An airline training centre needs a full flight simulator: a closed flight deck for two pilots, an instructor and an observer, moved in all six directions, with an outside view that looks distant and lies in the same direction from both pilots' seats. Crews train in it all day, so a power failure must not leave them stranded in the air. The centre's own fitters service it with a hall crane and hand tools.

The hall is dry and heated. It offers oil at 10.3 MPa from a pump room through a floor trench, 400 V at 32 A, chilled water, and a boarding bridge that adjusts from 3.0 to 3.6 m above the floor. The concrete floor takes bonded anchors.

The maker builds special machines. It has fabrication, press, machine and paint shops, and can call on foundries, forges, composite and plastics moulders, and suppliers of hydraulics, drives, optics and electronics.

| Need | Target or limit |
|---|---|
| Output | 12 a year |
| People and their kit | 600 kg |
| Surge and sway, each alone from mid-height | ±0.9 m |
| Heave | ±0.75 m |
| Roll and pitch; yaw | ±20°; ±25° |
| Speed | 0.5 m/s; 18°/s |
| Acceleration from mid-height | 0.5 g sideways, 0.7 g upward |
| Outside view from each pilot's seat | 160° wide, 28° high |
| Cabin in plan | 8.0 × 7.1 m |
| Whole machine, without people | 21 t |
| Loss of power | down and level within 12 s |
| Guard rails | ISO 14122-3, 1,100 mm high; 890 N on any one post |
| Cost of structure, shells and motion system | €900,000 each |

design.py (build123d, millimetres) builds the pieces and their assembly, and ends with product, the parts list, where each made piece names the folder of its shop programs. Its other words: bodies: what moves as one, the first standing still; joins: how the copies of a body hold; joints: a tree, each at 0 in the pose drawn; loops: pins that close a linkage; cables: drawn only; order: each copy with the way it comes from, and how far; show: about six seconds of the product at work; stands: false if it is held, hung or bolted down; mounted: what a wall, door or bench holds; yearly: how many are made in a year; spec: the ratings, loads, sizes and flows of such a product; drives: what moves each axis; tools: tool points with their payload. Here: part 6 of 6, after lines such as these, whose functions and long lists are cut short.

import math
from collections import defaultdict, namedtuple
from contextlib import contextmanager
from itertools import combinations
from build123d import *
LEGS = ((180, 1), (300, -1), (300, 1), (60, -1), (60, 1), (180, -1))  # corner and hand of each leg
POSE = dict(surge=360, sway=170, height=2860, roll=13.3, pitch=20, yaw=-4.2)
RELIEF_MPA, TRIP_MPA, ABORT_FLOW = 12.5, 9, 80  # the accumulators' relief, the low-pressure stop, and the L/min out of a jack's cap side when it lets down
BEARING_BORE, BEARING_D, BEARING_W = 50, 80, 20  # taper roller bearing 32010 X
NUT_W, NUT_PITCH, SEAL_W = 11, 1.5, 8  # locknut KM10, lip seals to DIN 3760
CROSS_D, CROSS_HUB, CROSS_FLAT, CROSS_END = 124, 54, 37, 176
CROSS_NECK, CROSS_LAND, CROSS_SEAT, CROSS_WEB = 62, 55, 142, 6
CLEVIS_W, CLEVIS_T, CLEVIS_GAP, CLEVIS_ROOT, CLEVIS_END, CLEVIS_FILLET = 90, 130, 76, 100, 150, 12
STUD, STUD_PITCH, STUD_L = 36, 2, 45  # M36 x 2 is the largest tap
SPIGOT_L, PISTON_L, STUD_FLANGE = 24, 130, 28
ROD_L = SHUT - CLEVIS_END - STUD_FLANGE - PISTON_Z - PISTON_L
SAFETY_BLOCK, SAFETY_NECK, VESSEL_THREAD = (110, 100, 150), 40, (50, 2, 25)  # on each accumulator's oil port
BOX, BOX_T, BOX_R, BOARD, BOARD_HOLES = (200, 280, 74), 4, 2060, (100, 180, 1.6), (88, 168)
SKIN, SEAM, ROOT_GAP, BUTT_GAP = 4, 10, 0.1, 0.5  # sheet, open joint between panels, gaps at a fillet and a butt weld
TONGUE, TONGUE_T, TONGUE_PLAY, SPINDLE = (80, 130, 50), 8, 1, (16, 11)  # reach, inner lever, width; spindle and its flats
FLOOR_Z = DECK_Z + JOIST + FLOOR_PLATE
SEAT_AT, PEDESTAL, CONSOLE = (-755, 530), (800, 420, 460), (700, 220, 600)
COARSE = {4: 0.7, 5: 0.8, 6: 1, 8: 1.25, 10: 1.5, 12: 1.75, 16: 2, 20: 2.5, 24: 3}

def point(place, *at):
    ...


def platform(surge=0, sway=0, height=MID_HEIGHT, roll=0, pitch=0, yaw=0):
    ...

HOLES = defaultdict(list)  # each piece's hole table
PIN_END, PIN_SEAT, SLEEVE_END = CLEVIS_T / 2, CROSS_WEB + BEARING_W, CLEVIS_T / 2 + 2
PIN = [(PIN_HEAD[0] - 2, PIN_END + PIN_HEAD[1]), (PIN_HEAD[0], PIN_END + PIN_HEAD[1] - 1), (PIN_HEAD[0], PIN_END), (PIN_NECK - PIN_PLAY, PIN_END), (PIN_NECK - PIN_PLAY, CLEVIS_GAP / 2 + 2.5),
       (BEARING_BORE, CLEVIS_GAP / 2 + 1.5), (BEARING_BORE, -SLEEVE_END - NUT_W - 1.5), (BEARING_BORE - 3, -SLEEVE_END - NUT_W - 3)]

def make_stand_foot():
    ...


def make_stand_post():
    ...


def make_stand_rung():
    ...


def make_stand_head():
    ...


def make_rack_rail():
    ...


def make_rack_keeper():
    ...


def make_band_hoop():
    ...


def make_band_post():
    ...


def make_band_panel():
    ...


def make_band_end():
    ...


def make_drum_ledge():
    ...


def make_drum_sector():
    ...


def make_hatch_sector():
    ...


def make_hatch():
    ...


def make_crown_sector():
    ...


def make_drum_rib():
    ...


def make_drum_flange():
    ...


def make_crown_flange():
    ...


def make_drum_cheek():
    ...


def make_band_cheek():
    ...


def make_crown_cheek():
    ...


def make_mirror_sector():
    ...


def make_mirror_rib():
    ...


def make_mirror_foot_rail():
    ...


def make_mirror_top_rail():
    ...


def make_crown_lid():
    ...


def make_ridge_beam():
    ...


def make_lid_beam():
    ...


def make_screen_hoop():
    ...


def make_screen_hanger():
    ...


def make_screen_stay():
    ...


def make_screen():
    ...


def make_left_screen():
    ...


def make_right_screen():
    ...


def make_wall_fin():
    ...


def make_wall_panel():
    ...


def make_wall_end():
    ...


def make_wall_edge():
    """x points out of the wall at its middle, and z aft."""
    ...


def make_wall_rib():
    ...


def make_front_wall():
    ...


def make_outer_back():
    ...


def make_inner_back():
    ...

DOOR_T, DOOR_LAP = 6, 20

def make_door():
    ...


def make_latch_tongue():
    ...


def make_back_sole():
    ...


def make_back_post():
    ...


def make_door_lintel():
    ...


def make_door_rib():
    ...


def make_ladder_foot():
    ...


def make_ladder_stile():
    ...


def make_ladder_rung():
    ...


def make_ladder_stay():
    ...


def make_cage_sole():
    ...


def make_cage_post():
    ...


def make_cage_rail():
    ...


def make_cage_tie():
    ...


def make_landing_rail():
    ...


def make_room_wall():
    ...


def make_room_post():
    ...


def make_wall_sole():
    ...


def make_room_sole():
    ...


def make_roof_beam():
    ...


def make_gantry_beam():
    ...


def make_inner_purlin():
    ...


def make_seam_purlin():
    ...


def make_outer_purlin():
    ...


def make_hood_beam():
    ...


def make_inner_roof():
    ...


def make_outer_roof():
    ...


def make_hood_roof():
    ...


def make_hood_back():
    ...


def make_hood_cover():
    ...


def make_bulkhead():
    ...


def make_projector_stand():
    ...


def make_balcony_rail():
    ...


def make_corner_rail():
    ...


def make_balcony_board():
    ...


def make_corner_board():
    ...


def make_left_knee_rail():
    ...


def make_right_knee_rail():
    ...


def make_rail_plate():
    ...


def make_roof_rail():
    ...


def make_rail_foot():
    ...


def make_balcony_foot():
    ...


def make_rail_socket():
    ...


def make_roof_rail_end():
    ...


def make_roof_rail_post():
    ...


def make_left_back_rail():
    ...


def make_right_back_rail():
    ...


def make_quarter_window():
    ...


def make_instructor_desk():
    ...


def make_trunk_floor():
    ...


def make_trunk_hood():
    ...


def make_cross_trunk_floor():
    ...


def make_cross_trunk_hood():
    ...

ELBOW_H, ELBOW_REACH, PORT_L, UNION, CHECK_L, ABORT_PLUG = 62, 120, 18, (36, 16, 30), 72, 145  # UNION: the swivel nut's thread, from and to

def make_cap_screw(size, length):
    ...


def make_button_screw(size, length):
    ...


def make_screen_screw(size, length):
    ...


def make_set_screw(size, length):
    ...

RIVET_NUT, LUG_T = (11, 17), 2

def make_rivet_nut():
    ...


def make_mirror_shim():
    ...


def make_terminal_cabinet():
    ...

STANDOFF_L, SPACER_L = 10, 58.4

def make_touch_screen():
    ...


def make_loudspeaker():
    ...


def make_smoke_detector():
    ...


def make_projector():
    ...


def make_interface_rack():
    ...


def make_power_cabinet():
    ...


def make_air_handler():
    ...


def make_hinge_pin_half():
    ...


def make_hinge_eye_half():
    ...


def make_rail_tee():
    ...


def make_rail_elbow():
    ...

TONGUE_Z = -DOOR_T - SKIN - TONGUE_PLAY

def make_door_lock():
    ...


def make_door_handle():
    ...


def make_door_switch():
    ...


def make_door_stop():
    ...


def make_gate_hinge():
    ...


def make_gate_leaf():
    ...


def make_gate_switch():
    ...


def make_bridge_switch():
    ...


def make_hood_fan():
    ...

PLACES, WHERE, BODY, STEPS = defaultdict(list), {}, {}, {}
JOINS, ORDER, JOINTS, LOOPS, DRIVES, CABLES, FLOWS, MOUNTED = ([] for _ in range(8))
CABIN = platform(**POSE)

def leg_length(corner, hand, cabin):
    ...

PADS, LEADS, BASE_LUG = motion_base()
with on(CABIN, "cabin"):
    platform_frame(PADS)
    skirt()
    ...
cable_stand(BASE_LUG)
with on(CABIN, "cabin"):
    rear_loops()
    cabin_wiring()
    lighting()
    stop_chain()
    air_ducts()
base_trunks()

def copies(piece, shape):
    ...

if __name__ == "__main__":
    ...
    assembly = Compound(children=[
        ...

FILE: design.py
        *copies("Quarter window", make_quarter_window()),  # Quarter window
        *copies("Instructor desk", make_instructor_desk()),  # Instructor desk
        *copies("Touch screen", make_touch_screen()),  # Touch screen
        *copies("Rack rail", make_rack_rail()),  # Rack rail
        *copies("Rack keeper", make_rack_keeper()),  # Rack keeper
        *copies("Interface rack", make_interface_rack()),  # Interface rack
        *copies("Power cabinet", make_power_cabinet()),  # Power cabinet
        *copies("Cap screw M8x25", make_cap_screw(8, 25)),  # Cap screw M8x25
        *copies("Rivet nut", make_rivet_nut()),  # Rivet nut
        *copies("Loudspeaker", make_loudspeaker()),  # Loudspeaker
        *copies("Air handler", make_air_handler()),  # Air handler
        *copies("Trunk floor", make_trunk_floor()),  # Trunk floor
        *copies("Trunk hood", make_trunk_hood()),  # Trunk hood
        *copies("Cross trunk floor", make_cross_trunk_floor()),  # Cross trunk floor
        *copies("Cross trunk hood", make_cross_trunk_hood()),  # Cross trunk hood
        *copies("Band hoop", make_band_hoop()),  # Band hoop
        *copies("Band post", make_band_post()),  # Band post
        *copies("Band panel", make_band_panel()),  # Band panel
        *copies("Band screw M6x16", make_button_screw(6, 16)),  # Band screw M6x16
        *copies("Band end", make_band_end()),  # Band end
        *copies("Drum ledge", make_drum_ledge()),  # Drum ledge
        *copies("Drum rib", make_drum_rib()),  # Drum rib
        *copies("Drum flange", make_drum_flange()),  # Drum flange
        *copies("Drum sector", make_drum_sector()),  # Drum sector
        *copies("Hatch sector", make_hatch_sector()),  # Hatch sector
        *copies("Band cheek", make_band_cheek()),  # Band cheek
        *copies("Drum cheek", make_drum_cheek()),  # Drum cheek
        *copies("Hatch", make_hatch()),  # Hatch
        *copies("Wall sole", make_wall_sole()),  # Wall sole
        *copies("Room sole", make_room_sole()),  # Room sole
        *copies("Room wall", make_room_wall()),  # Room wall
        *copies("Room post", make_room_post()),  # Room post
        *copies("Front wall", make_front_wall()),  # Front wall
        *copies("Wall rib", make_wall_rib()),  # Wall rib
        *copies("Back sole", make_back_sole()),  # Back sole
        *copies("Back post", make_back_post()),  # Back post
        *copies("Door lintel", make_door_lintel()),  # Door lintel
        *copies("Outer back", make_outer_back()),  # Outer back
        *copies("Inner back", make_inner_back()),  # Inner back
        *copies("Hinge pin half", make_hinge_pin_half()),  # Hinge pin half
        *copies("Door switch", make_door_switch()),  # Door switch
        *copies("Door stop", make_door_stop()),  # Door stop
        *copies("Door", make_door()),  # Door
        *copies("Door rib", make_door_rib()),  # Door rib
        *copies("Hinge eye half", make_hinge_eye_half()),  # Hinge eye half
        *copies("Door lock", make_door_lock()),  # Door lock
        *copies("Door handle", make_door_handle()),  # Door handle
        *copies("Latch tongue", make_latch_tongue()),  # Latch tongue
        *copies("Button screw M8x12", make_button_screw(8, 12)),  # Button screw M8x12
        *copies("Roof beam", make_roof_beam()),  # Roof beam
        *copies("Gantry beam", make_gantry_beam()),  # Gantry beam
        *copies("Bulkhead", make_bulkhead()),  # Bulkhead
        *copies("Inner purlin", make_inner_purlin()),  # Inner purlin
        *copies("Seam purlin", make_seam_purlin()),  # Seam purlin
        *copies("Outer purlin", make_outer_purlin()),  # Outer purlin
        *copies("Inner roof", make_inner_roof()),  # Inner roof
        *copies("Hood fan", make_hood_fan()),  # Hood fan
        *copies("Outer roof", make_outer_roof()),  # Outer roof
        *copies("Wall fin", make_wall_fin()),  # Wall fin
        *copies("Wall panel", make_wall_panel()),  # Wall panel
        *copies("Wall end", make_wall_end()),  # Wall end
        *copies("Wall edge", make_wall_edge()),  # Wall edge
        *copies("Smoke detector", make_smoke_detector()),  # Smoke detector
        *copies("Ladder foot", make_ladder_foot()),  # Ladder foot
        *copies("Ladder stile", make_ladder_stile()),  # Ladder stile
        *copies("Ladder rung", make_ladder_rung()),  # Ladder rung
        *copies("Ladder stay", make_ladder_stay()),  # Ladder stay
        *copies("Cage sole", make_cage_sole()),  # Cage sole
        *copies("Cage post", make_cage_post()),  # Cage post
        *copies("Cage rail", make_cage_rail()),  # Cage rail
        *copies("Cage tie", make_cage_tie()),  # Cage tie
        *copies("Landing rail", make_landing_rail()),  # Landing rail
        *copies("Rail foot", make_rail_foot()),  # Rail foot
        *copies("Rail socket", make_rail_socket()),  # Rail socket
        *copies("Set screw M8x12", make_set_screw(8, 12)),  # Set screw M8x12
        *copies("Roof rail post", make_roof_rail_post()),  # Roof rail post
        *copies("Roof rail", make_roof_rail()),  # Roof rail
        *copies("Rail tee", make_rail_tee()),  # Rail tee
        *copies("Rail elbow", make_rail_elbow()),  # Rail elbow
        *copies("Roof rail end", make_roof_rail_end()),  # Roof rail end
        *copies("Left back rail", make_left_back_rail()),  # Left back rail
        *copies("Left knee rail", make_left_knee_rail()),  # Left knee rail
        *copies("Gate leaf", make_gate_leaf()),  # Gate leaf
        *copies("Gate hinge", make_gate_hinge()),  # Gate hinge
        *copies("Gate switch", make_gate_switch()),  # Gate switch
        *copies("Rail plate", make_rail_plate()),  # Rail plate
        *copies("Balcony foot", make_balcony_foot()),  # Balcony foot
        *copies("Balcony rail", make_balcony_rail()),  # Balcony rail
        *copies("Balcony board", make_balcony_board()),  # Balcony board
        *copies("Corner rail", make_corner_rail()),  # Corner rail
        *copies("Corner board", make_corner_board()),  # Corner board

        *copies("Right back rail", make_right_back_rail()),  # Right back rail
        *copies("Right knee rail", make_right_knee_rail()),  # Right knee rail
        *copies("Projector stand", make_projector_stand()),  # Projector stand
        *copies("Hood back", make_hood_back()),  # Hood back
        *copies("Hood beam", make_hood_beam()),  # Hood beam
        *copies("Hood roof", make_hood_roof()),  # Hood roof
        *copies("Projector", make_projector()),  # Projector
        *copies("Hood cover", make_hood_cover()),  # Hood cover
        *copies("Mirror rib", make_mirror_rib()),  # Mirror rib
        *copies("Mirror foot rail", make_mirror_foot_rail()),  # Mirror foot rail
        *copies("Mirror top rail", make_mirror_top_rail()),  # Mirror top rail
        *copies("Mirror sector", make_mirror_sector()),  # Mirror sector
        *copies("Mirror shim", make_mirror_shim()),  # Mirror shim
        *copies("Crown lid", make_crown_lid()),  # Crown lid
        *copies("Ridge beam", make_ridge_beam()),  # Ridge beam
        *copies("Lid beam", make_lid_beam()),  # Lid beam
        *copies("Crown sector", make_crown_sector()),  # Crown sector
        *copies("Crown flange", make_crown_flange()),  # Crown flange
        *copies("Crown cheek", make_crown_cheek()),  # Crown cheek
        *copies("Screen hoop", make_screen_hoop()),  # Screen hoop
        *copies("Screen stay", make_screen_stay()),  # Screen stay
        *copies("Screen hanger", make_screen_hanger()),  # Screen hanger
        *copies("Screen", make_screen()),  # Screen
        *copies("Right screen", make_right_screen()),  # Right screen
        *copies("Left screen", make_left_screen()),  # Left screen
        *copies("Screen screw M6x20", make_screen_screw(6, 20)),  # Screen screw M6x20
        *copies("Stand foot", make_stand_foot()),  # Stand foot
        *copies("Stand post", make_stand_post()),  # Stand post
        *copies("Stand rung", make_stand_rung()),  # Stand rung
        *copies("Stand head", make_stand_head()),  # Stand head
        *copies("Terminal cabinet", make_terminal_cabinet()),  # Terminal cabinet
        *copies("Bridge switch", make_bridge_switch()),  # Bridge switch
    ])

S355, C45, CRMO, ALU, ALU_BAR = "structural steel S355", "steel C45", "alloy steel 42CrMo4", "aluminium 5052-H32", "aluminium 6061-T6"
WHITE, BASE_GREY, LEG_BLUE, JOINT_BLUE, DARK, BLACK = "#ececf2 paint", "#8f959b paint", "#8fb0cc paint", "#56657f paint", "#3d3f44 paint", "#26262a paint"


def made(material, finish, names, **more):
    return {name: {"folder": name.lower().replace(" ", "_"), "material": material, "finish": finish, **more} for name in names.split(", ")}


def thread(male, d, pitch, z0, z1):
    return {"male": male, "d": d, "pitch": pitch, "from": [0, 0, z0], "to": [0, 0, z1]}


def tapped_holes(piece):
    return [{"male": False, "d": h.tap, "pitch": h.pitch, "from": h.at, "to": Vector(h.at) + Vector(h.along) * h.tap_depth} for h in HOLES[piece] if h.tap]


def bought(name, finish, material, grams, *threads, **more):
    return {"bought": name, "finish": finish, "material": material, "grams": grams, "threads": list(threads), **more}


PORT_THREAD, SMALL_THREAD = thread(True, 33, 2, 0, -PORT_L), thread(True, 14, 1.5, 0, -12)
LATCH = "quarter-turn latch with lever handle, and a stop and detent at each end"
SAFETY_GATE = "self-closing safety gate with spring hinge, 8 N m when shut, and tube clamp for 42.4"
PEDALS = "rudder pedal unit with control loading, on a track with a self-locking worm drive for reach, 28 V 200 W"
PILOT_SEATS = "pair of pilot's seats, each on a track with a lock"
STANDARDS = {"Cap screw": "ISO4762", "Button screw": "ISO7380", "Band screw": "ISO7380", "Bolt": "ISO4017", "Set screw": "ISO4026"}
PIECES = {
    **made(S355, BASE_GREY, "Floor plate, Base beam, Beam lug, Corner wall, Corner plate, Foot web, Foot flange, Toe web, Toe flange, Cover post, Post foot"),
    **made(S355, BLACK, "Spoke, Hub plate, Cradle, Cradle cap, Centre post, Edge bearer, Corner bearer, Seam bearer, Inner bearer, Middle bearer"),
    **made("mild steel S235", "zinc steel", "Beam shim"),
    **made(S355, "#5f5954 paint", "Centre cover"),
    **made(S355, "#c9c2b0 paint", "Stand foot, Stand post, Stand rung, Stand head"),
    **made(S355, DARK, "Lower pad, Pad rib, Pad knee"),
    **made(S355, JOINT_BLUE, "Upper pad, Shield, Shield rib, Shield stay, Cheek"),
    **made(CRMO, DARK, "Cross, Clevis, Foot clevis"),
    **made(CRMO, "blackened steel", "Joint pin, Pin sleeve, Bearing spacer, Rod stud"),
    **made(S355, LEG_BLUE, "Barrel, Foot collar, Head collar, Head block, Gland, Port block, Transfer pipe"),
    **made(C45, JOINT_BLUE, "End cap, Manifold"),
    **made(C45, "#8a7f4e paint", "Outlet block, Distribution block"),
    **made(C45, "steel", "Piston, Stop tube"),
    **made("hardened shaft steel", "chrome", "Piston rod"),
    **made("phosphor bronze", "bronze", "Rod bush"),
    **made("acetal (POM)", "white plastic", "Probe bush"),
    **made("phenolic laminate", "#6b4a2c plastic", "Probe liner"),
    **made("rubber NBR", "black rubber", "Pipe saddle"),
    **made(ALU, DARK, "Servo box, Servo box lid"),
    **made("FR4", "green plastic", "Servo board"),
    **made(S355, BASE_GREY, "Sill, Sill cap, Keel rail, Nose deck, Chin deck, Front deck, Middle deck, Rear deck, Tail deck, Balcony rail, Corner rail, Balcony foot"),
    **made(S355, DARK, "Frame foot, Cross beam, Diagonal, Nose beam, Chord, Frame post, Brace, Outrigger, Nose joist, Chin joist, Front joist, Joist, Tail joist, Loop bracket, Sleeper"),
    **made(S355, DARK, "Cross brace, Balcony bearer, Nose bearer, Short nose bearer, Chin bearer, Belly bearer, Rack rail, Rack keeper, Latch tongue"),
    **made("mild steel S235", BASE_GREY, "Balcony board, Corner board, Nose shell, Quarter shell, Side shell, Shell roof, Instructor desk"),
    **made(ALU, WHITE, "Left chin, Right chin, Chin cap, Left ramp, Right ramp, Ramp lip, Front belly, Middle belly, Rear belly"),
    **made(ALU, WHITE, "Nose skirt, Left chin skirt, Right chin skirt, Front skirt, Side skirt, Tail skirt, Corner skirt", inside=DARK),
    **made(ALU, WHITE, "Drum sector, Hatch sector, Hatch, Crown sector, Crown lid, Drum cheek, Crown cheek"),
    **made(ALU, WHITE, "Wall fin, Wall panel, Wall end, Rail foot, Front wall, Outer back, Inner back, Door, Room wall, Inner roof, Outer roof, Hood roof, Hood back, Hood cover"),
    **made(ALU, "#333338 paint", "Band panel, Band end, Band cheek"),
    **made(ALU, BLACK, "Skirt rib, Skirt cleat, Wall rib, Band hoop, Drum ledge, Drum rib, Screen hoop, Bulkhead, Projector stand"),
    **made(ALU, "#6f8294 paint", "Cockpit floor, Instrument panel, Panel cheek, Pedestal, Side console"),
    **made(ALU, BLACK, "Drum flange, Crown flange, Screen hanger, Screen stay, Rail plate"),
    **made(ALU, "aluminium", "Mirror rib, Mirror foot rail, Mirror top rail, Trunk floor, Trunk hood, Cross trunk floor, Cross trunk hood"),
    **made(ALU, "polished aluminium", "Mirror sector"),
    **made(ALU_BAR, BLACK, "Band post, Gantry beam, Wall sole, Room sole, Room post, Roof beam, Inner purlin, Seam purlin, Outer purlin, Hood beam, Back sole"),
    **made(ALU_BAR, WHITE, "Ridge beam, Lid beam, Back post, Door lintel, Door rib, Ladder foot, Ladder stile, Ladder rung, Ladder stay"),
    **made(ALU_BAR, WHITE, "Cage sole, Cage post, Cage rail, Cage tie, Landing rail"),
    **made(ALU_BAR, BASE_GREY, "Keel nose"),
    **made("aluminium 6063-T6", WHITE, "Wall edge"),
    **made(ALU_BAR, "#55565e paint", "Roof rail, Roof rail end, Roof rail post, Rail socket, Left back rail, Right back rail, Left knee rail, Right knee rail"),
    **made("acrylic", "clear", "Windscreen, Quarter window, Side window"),
    **made("acrylic", "#f2f2f2 paint", "Screen, Left screen, Right screen", inside="clear"),
    **made(ALU, BLACK, "Skirt flange"),
    **{name: {"bought": f"{STANDARDS[kind]} {size}"} for name in PLACES for kind, _, size in [name.rpartition(" ")] if kind in STANDARDS},
    "Skirt nut": {"bought": "ISO7040 M8"},
    "Dowel": {"bought": "ISO2338 16x50"},
    "Cap dowel": {"bought": "ISO2338 8x20"},
    "Large O-ring": {"bought": "ORING 93x4"},
    "Small O-ring": {"bought": "ORING 29x3"},
    "Plug O-ring": {"bought": "ORING 28x2.5"},
    "Cable gland": {"bought": "GLAND M16"},
    "Anchor": bought("bonded floor anchor M24 with nut and washer", "zinc steel", "steel", 430),
    "Bearing cup": bought("taper roller bearing 32010 X, 50 x 80 x 20", "steel", "bearing steel 100Cr6", 130),
    "Bearing cone": bought("taper roller bearing 32010 X, 50 x 80 x 20", "steel", "bearing steel 100Cr6", 250),
    "Locknut": bought("self-locking bearing locknut KM10, M50 x 1.5", "blackened steel", "steel", 140, thread(False, BEARING_BORE, NUT_PITCH, 0, NUT_W)),
    "Pin seal": bought("lip seal DIN 3760, 62 x 80 x 8", "black rubber", "rubber NBR", 30),
    "Trunnion seal": bought("lip seal DIN 3760, 55 x 72 x 8", "black rubber", "rubber NBR", 25),
    "Rod seal": bought("low-friction rod seal 70 x 85 x 8", "black rubber", "rubber NBR", 30),
    "Rod wiper": bought("cased rod wiper 70 x 85 x 8", "black rubber", "rubber NBR", 30),
    "Sealing cap": bought("sealing cap 80 x 10", "black rubber", "rubber NBR", 60),
    "Grease nipple": bought("grease nipple DIN 71412, M8 x 1", "zinc steel", "steel", 5, thread(True, 8, 1, 0, -6)),
    "Piston ring": bought("split piston seal ring 100 x 92 x 3", "cast iron", "cast iron", 26, flexible=True),  # sprung over the piston, and drawn as the bore closes it
    "Guide band": bought("guide strip of bronze-filled PTFE, 25 x 1.5, cut for a 100 bore", "#6b5a3c plastic", "PTFE", 35, flexible=True),
    "Ring magnet": bought("position ring magnet 33 x 13.5 x 8", "black plastic", "ferrite", 14),
    "Circlip": bought("internal circlip DIN 472, 33 x 1.2, non-magnetic", "stainless steel", "stainless steel 304", 2),
    "Rivet nut": bought("knurled blind rivet nut M8, 11 x 17", "zinc steel", "steel", 6, thread(False, 8, COARSE[8], -6, -RIVET_NUT[1])),
    "Grommet": bought("rubber cable grommet for a 110 hole", "black rubber", "rubber NBR", 25),
    "Loop clamp": bought("split flange cable clamp for 100", "black plastic", "PA6", 240),
    "Harness clamp": bought("split flange cable clamp for 56", "black plastic", "PA6", 170),
    "Earth lug": bought("ring cable lug 16 mm2, M8", "zinc steel", "copper", 14),
    "Position probe": bought("in-cylinder magnetostrictive position sensor with its flange O-ring, 1600 mm, SSI output in steps of 0.005 mm, 24 V 2 W", "stainless steel", "stainless steel 304", 1100),
    "Servo valve": bought("two-stage servo valve ISO 10372-06, 330 L/min, coil 20 mA 100 ohm", "#7c8894 paint", "steel", 4500),
    "Abort valve": bought(f"pilot-operated fail-safe sandwich valve ISO 10372-06 with its O-rings, soft shift, meters A to T at a compensated {ABORT_FLOW} L/min, 24 V 18 W", "#1f2a55 paint", "steel", 4800),
    "Relief valve": bought("dual relief and make-up sandwich valve ISO 10372-06 with its O-rings, A and B to T, 14 MPa", "zinc steel", "steel", 3600),
    "Check valve": bought("check valve M33 x 2 with hose end, 25 MPa", "zinc steel", "steel", 700, PORT_THREAD),
    "Pressure sensor": bought("pressure sensor 25 MPa, 24 V 20 mA", "stainless steel", "stainless steel 304", 90, SMALL_THREAD),
    "Limit switch": bought("pressure-proof inductive sensor M12, 24 V 10 mA", "stainless steel", "stainless steel 304", 60, thread(True, 12, 1, 0, -15)),
    "Leg junction": bought("M12 distributor with eight keyed plugs, 24 V 4 A", "#1f2a55 plastic", "PA6", 260),
    "Port stud": bought("straight stud coupling ISO 8434-1, 28L x M33", "zinc steel", "steel", 220, PORT_THREAD, thread(True, UNION[0], 2, UNION[1] - 2, UNION[2])),
    "Hose elbow": bought("90 degree hose end with swivel nut and sealing cone, 28L", "zinc steel", "steel", 900, thread(False, UNION[0], 2, *UNION[1:])),
    "Line coupling": bought("straight hose coupling M33 x 2", "zinc steel", "steel", 480, PORT_THREAD),
    "Pipe coupling": bought("cutting-ring coupling ISO 8434-1, 38S x M33", "zinc steel", "steel", 750, PORT_THREAD),
    "Small coupling": bought("cutting-ring coupling ISO 8434-1, 12L x M14", "zinc steel", "steel", 70, SMALL_THREAD),
    "Pipe band": bought("stainless band clip 20 x 0.8", "stainless steel", "stainless steel 304", 70, flexible=True),
    "Accumulator": bought("bladder accumulator 50 L, 33 MPa, precharged to 6 MPa", BLACK, "steel", 120000, *tapped_holes("Accumulator")),
    "Safety block": bought(f"accumulator safety block DN32 with adapter, type-tested relief valve {RELIEF_MPA} MPa 250 L/min, manual dump, lockable shut-off and gauge", "zinc steel", "steel", 12000,
                           thread(True, *VESSEL_THREAD[:2], 0, -VESSEL_THREAD[2]), *tapped_holes("Safety block")),
    "Pressure switch": bought(f"pressure switch that opens under {TRIP_MPA} MPa, 24 V 2 A", "stainless steel", "stainless steel 304", 120, SMALL_THREAD),
    "Warning lamp": bought("amber motion warning lamp 24 V 10 W", "#ffc878 plastic", "PC", 700, thread(True, 20, 2.5, 0, -25)),
    "Chin lamp": bought("red marker lamp 24 V 2 W", "#b02030 plastic", "PC", 60, thread(True, 12, 1, 0, -12)),
    "Belly lamp": bought("white marker lamp 24 V 2 W", "white plastic", "PC", 60, thread(True, 12, 1, 0, -12)),
    "Stop button": bought("emergency stop button in its case, 24 V 6 A, normally closed", "#c0281e plastic", "PC", 220),
    "Terminal cabinet": bought("terminal cabinet with fuses, sockets and a two-channel safety relay, 400 V 32 A", BASE_GREY, "steel", 22000),
    "Standoff": bought("male-female spacer M4 x 10", "brass", "brass C360", 3, thread(True, 4, 0.7, 0, -BOX_T), thread(False, 4, 0.7, STANDOFF_L, STANDOFF_L - 8)),
    "Spacer": bought("male-female spacer M4, long", "brass", "brass C360", 20, thread(True, 4, 0.7, 0, -8), thread(False, 4, 0.7, SPACER_L, SPACER_L - 8)),
    "Display": bought("flight display unit 115 V 90 W", "black plastic", "aluminium", 9000),
    "Thrust levers": bought("airliner pedestal panels with thrust levers, 28 V 150 W", DARK, "aluminium", 55000),
    "Sidestick": bought("spring-centred sidestick unit 28 V 10 W", "black plastic", "aluminium", 1400),
    "Pedal set": bought(PEDALS, DARK, "steel", 28000),
    "Pedal track": bought(PEDALS, DARK, "aluminium", 7000),
    "Seat track": bought(PILOT_SEATS, DARK, "aluminium", 8000),
    **{f"{side} seat": bought(PILOT_SEATS, "#2d3550 plastic", "aluminium", 50000) for side in ("Left", "Right")},
    "Overhead panel": bought("airliner overhead panel 28 V 150 W", "#6f8294 paint", "aluminium", 35000),
    "Seat": bought("crew seat", "#2d3550 plastic", "aluminium", 55000),
    "Touch screen": bought("touch monitor 19 inch, 230 V 40 W", "black plastic", "ABS", 7000),
    "Loudspeaker": bought("loudspeaker 100 W", "black plastic", "ABS", 9000),
    "Smoke detector": bought("smoke detector 24 V 1 W", "white plastic", "ABS", 150),
    "Projector": bought("three-tube projector 230 V 650 W", DARK, "aluminium", 90000),
    "Interface rack": bought("19 inch rack with avionics and interface bins, air inlet with damper on top, 230 V 1200 W", BASE_GREY, "steel", 230000, *tapped_holes("Interface rack")),
    "Power cabinet": bought("power cabinet 400 V 32 A with breakers, 115 V 400 Hz and 28 V supplies", BASE_GREY, "steel", 300000, *tapped_holes("Power cabinet")),
    "Air handler": bought("air handling unit with chilled-water coil, cools 2400 m3/h by 12 K, 230 V 900 W", BASE_GREY, "steel", 140000, *tapped_holes("Air handler")),
    "Screen screw M6x20": bought("button head screw M6 with captive washer 24 x 2, 20 long under it", "blackened steel", "steel", 13, thread(True, 6, 1, 0, -20)),
    "Mirror shim": bought("pack of slotted shims 50 x 40 for M8, 4 thick", "aluminium", "aluminium", 20),
    "Skirt shim": bought("pack of black slotted shims 50 x 40 for M8, 4 thick", BLACK, "aluminium", 20),
    "Rail tee": bought("tube clamp, tee for 42.4", DARK, "aluminium", 220),
    "Rail elbow": bought("tube clamp, elbow for 42.4", DARK, "aluminium", 400),
    "Hinge pin half": bought("weld-on hinge 20 x 120", "aluminium", ALU_BAR, 130),
    "Hinge eye half": bought("weld-on hinge 20 x 120", "aluminium", ALU_BAR, 90),
    "Door lock": bought(LATCH, "stainless steel", "stainless steel 304", 120, thread(True, 24, 1.5, 0, -DOOR_T - SKIN)),
    "Door handle": bought(LATCH, "stainless steel", "stainless steel 304", 450, thread(False, 8, COARSE[8], TONGUE_Z - TONGUE_T, TONGUE_Z - TONGUE_T + 15)),
    "Door switch": bought("inductive safety switch, 8 mm range, 24 V 0.5 W", "#d8b21c plastic", "PA6", 40),
    "Door stop": bought("floor door stop 40 x 45", "black plastic", "PA6", 50),
    "Gate hinge": bought(SAFETY_GATE, "#d8b21c paint", "aluminium", 3600, *tapped_holes("Gate hinge")),
    "Gate leaf": bought(SAFETY_GATE, "#d8b21c paint", "aluminium", 1900),
    "Gate switch": bought("fail-safe inductive switch M12, 2 mm range, 24 V 0.5 W", "stainless steel", "stainless steel 304", 30, thread(True, 12, 1, 0, -7.5)),
    "Bridge switch": bought("safety position switch with roller lever, 24 V 6 A", "#d8b21c plastic", "PA6", 300),
    "Cabin light": bought("dimmable ceiling light with its own emergency battery, charger and protection, 3 hours, 230 V 15 W", "white plastic", "PC", 1100),
    "Air outlet": bought("louvred air outlet for a 100 duct", BASE_GREY, "aluminium", 900),
    "Hood fan": bought("axial fan 250 with two finger guards, 450 m3/h, 230 V 60 W", "black plastic", "PA6", 2200),
}
for name, threads in {
    "Cross": [{**thread(True, BEARING_BORE, NUT_PITCH, 0, 0), "from": [side * CROSS_END, 0, 0], "to": [side * (CROSS_SEAT + BEARING_W - 2), 0, 0]} for side in (-1, 1)],
    "Joint pin": [thread(True, BEARING_BORE, NUT_PITCH, PIN[-1][1], 3 - SLEEVE_END)],
    "Clevis": [thread(False, STUD, STUD_PITCH, CLEVIS_END, CLEVIS_ROOT)],
    "Piston": [thread(True, STUD, STUD_PITCH, PISTON_L + STUD_L, PISTON_L + 4)],
    "Rod stud": [thread(True, STUD, STUD_PITCH, -STUD_L, -4), thread(True, STUD, STUD_PITCH, STUD_FLANGE + STUD_L, STUD_FLANGE + 4)],
    "Piston rod": [thread(False, STUD, STUD_PITCH, 0, STUD_L + 4), thread(False, STUD, STUD_PITCH, ROD_L, ROD_L - STUD_L - 4)],
}.items():
    PIECES[name]["threads"] = threads


def fly(seconds, **pose):
    """The six strokes that bring the cabin to a pose."""
    return {"move": {f"jack {k}.slide": round(leg_length(*key, platform(**pose)) - leg_length(*key, CABIN), 1) for k, key in enumerate(LEGS, 1)}, "seconds": seconds}


product = {
    "name": "Full flight simulator on a hydraulic six-leg motion base",
    "yearly": 12,
    "pieces": PIECES,
    "bodies": {body: [name for name in BODY if BODY[name] == body] for body in dict.fromkeys(BODY.values())},
    "joins": JOINS,
    # From mid-stroke, one motion at a time, the jacks give 1100 mm of surge and sway, 850 of heave, 25 degrees of roll and pitch and
    # 30 of yaw, each way. In the worst mix of strokes, swivel and pin turn 31 and 40 degrees below, and 52 and 47 above.
    "joints": JOINTS,
    "loops": LOOPS,
    # With 600 kg aboard a jack holds 25 kN at mid-stroke, 43 kN at the end of one motion, and from 68 of push to 36 of pull in the worst mix.
    # 0.6 g sideways or 0.8 g of heave ask 74 kN at most from the middle; near the ends of travel somewhat less acceleration is left
    "drives": DRIVES,
    "tools": [{"on": "Cockpit floor-1", "at": point(CABIN, SEAT_AT[0], 0, FLOOR_Z), "payload_kg": 600}],
    # The pumps and the motion, host and image cabinets stand in the hall; their cables end at the terminal cabinet on the stand.
    # 400 V 32 A, power loop to the power cabinet, whose breakers give:
    #   230 V 45 A: six racks, air handler, three projectors, two hood fans, two touch screens, four cabin lights (cross harness and the links over the racks)
    #   115 V 400 Hz 5 A: six displays. 28 V 26 A: pedestal, overhead panel, sidesticks, pedals, marker lamps (harness under the deck)
    #   When the supply fails, each cabin light burns on from its own battery.
    # Video and the interface bus: data loop to the racks, which also drive the loudspeakers.
    # 24 V 9 A from the motion cabinet: one trunk to each servo board, 3 A, with the RS-485 bus and both stop channels. For each leg,
    #   through its 10 mm cable and M12 distributor: servo valve 20 mA (the board's bridge amplifier), abort valve 0.75 A (the
    #   board's switch), both behind the stop relays; position probe (SSI), two pressure sensors and two limit switches (the board's inputs).
    #   Each board also switches its two warning lamps, 0.4 A each.
    # Stop chain, normally closed: five stop buttons, door switch, three gate switches and smoke detector on the cabin, joined through the data
    #   loop; the stand's stop button, the bridge switch and the pressure switch on the ground. It ends at the safety relay in the terminal
    #   cabinet, which is reset by hand. Its two channels hold each board's two stop relays. When they drop, the servo valves' coils are
    #   switched off and shorted. The abort valves then shut the servo valves off, and join pressure to the rod side and the cap side to
    #   return: 80 L/min out of 7854 mm2 pull each jack in at 170 mm/s, and the cabin is down and level in 9 s.
    # Earth: 16 mm2 from the terminal cabinet to the stand and to the base, and through the power loop and its cabinet to the platform.
    # Heat: the air handler draws from the room, and gives up to 9.7 kW to the chilled water: 0.67 m3/s at 12 K. The trunks take 0.55 of it to the
    #   six racks and the power cabinet, at 6 m/s, and three ducts take the rest to the crew, at 5.5 m/s and 2.5 in the louvres.
    #   Two fans blow room air past the projectors and out through the hood's covers, and fresh air follows through the back wall.
    # Oil at 10.3 MPa from the floor trench: distribution block, three accumulators, and pressure, return and drain hoses to each leg.
    #   If the pumps stop, check valves keep the accumulators' 63 L, of which 50 are left where the pressure switch trips; settling from full
    #   stroke takes 37, and leakage 11. The rest leaks off through the rod bearings. Each accumulator has its own relief valve, dump valve,
    #   shut-off and gauge behind the check valves. Hoses, ducts and the rod bearing's feed pipe are listed as cables
    "cables": CABLES,
    # The cabin is welded and painted at the works, and travels as a wide load. Projectors, mirror, and the crown with the screen go in after that, as listed.
    "order": ORDER,
    "show": [fly(1.5), fly(1.5, roll=-20, sway=300), fly(2, pitch=-18, surge=-400), fly(2, yaw=22, height=3400), fly(2, height=2400), fly(2, **POSE)],
    # As drawn the cabin has 11.1 t, a leg 340 kg, and the base with its accumulators and the stand 5.8 t
    "spec": {"grams": 16_500_000, "flows": FLOWS},
    "stands": False,
    "mounted": MOUNTED,
}
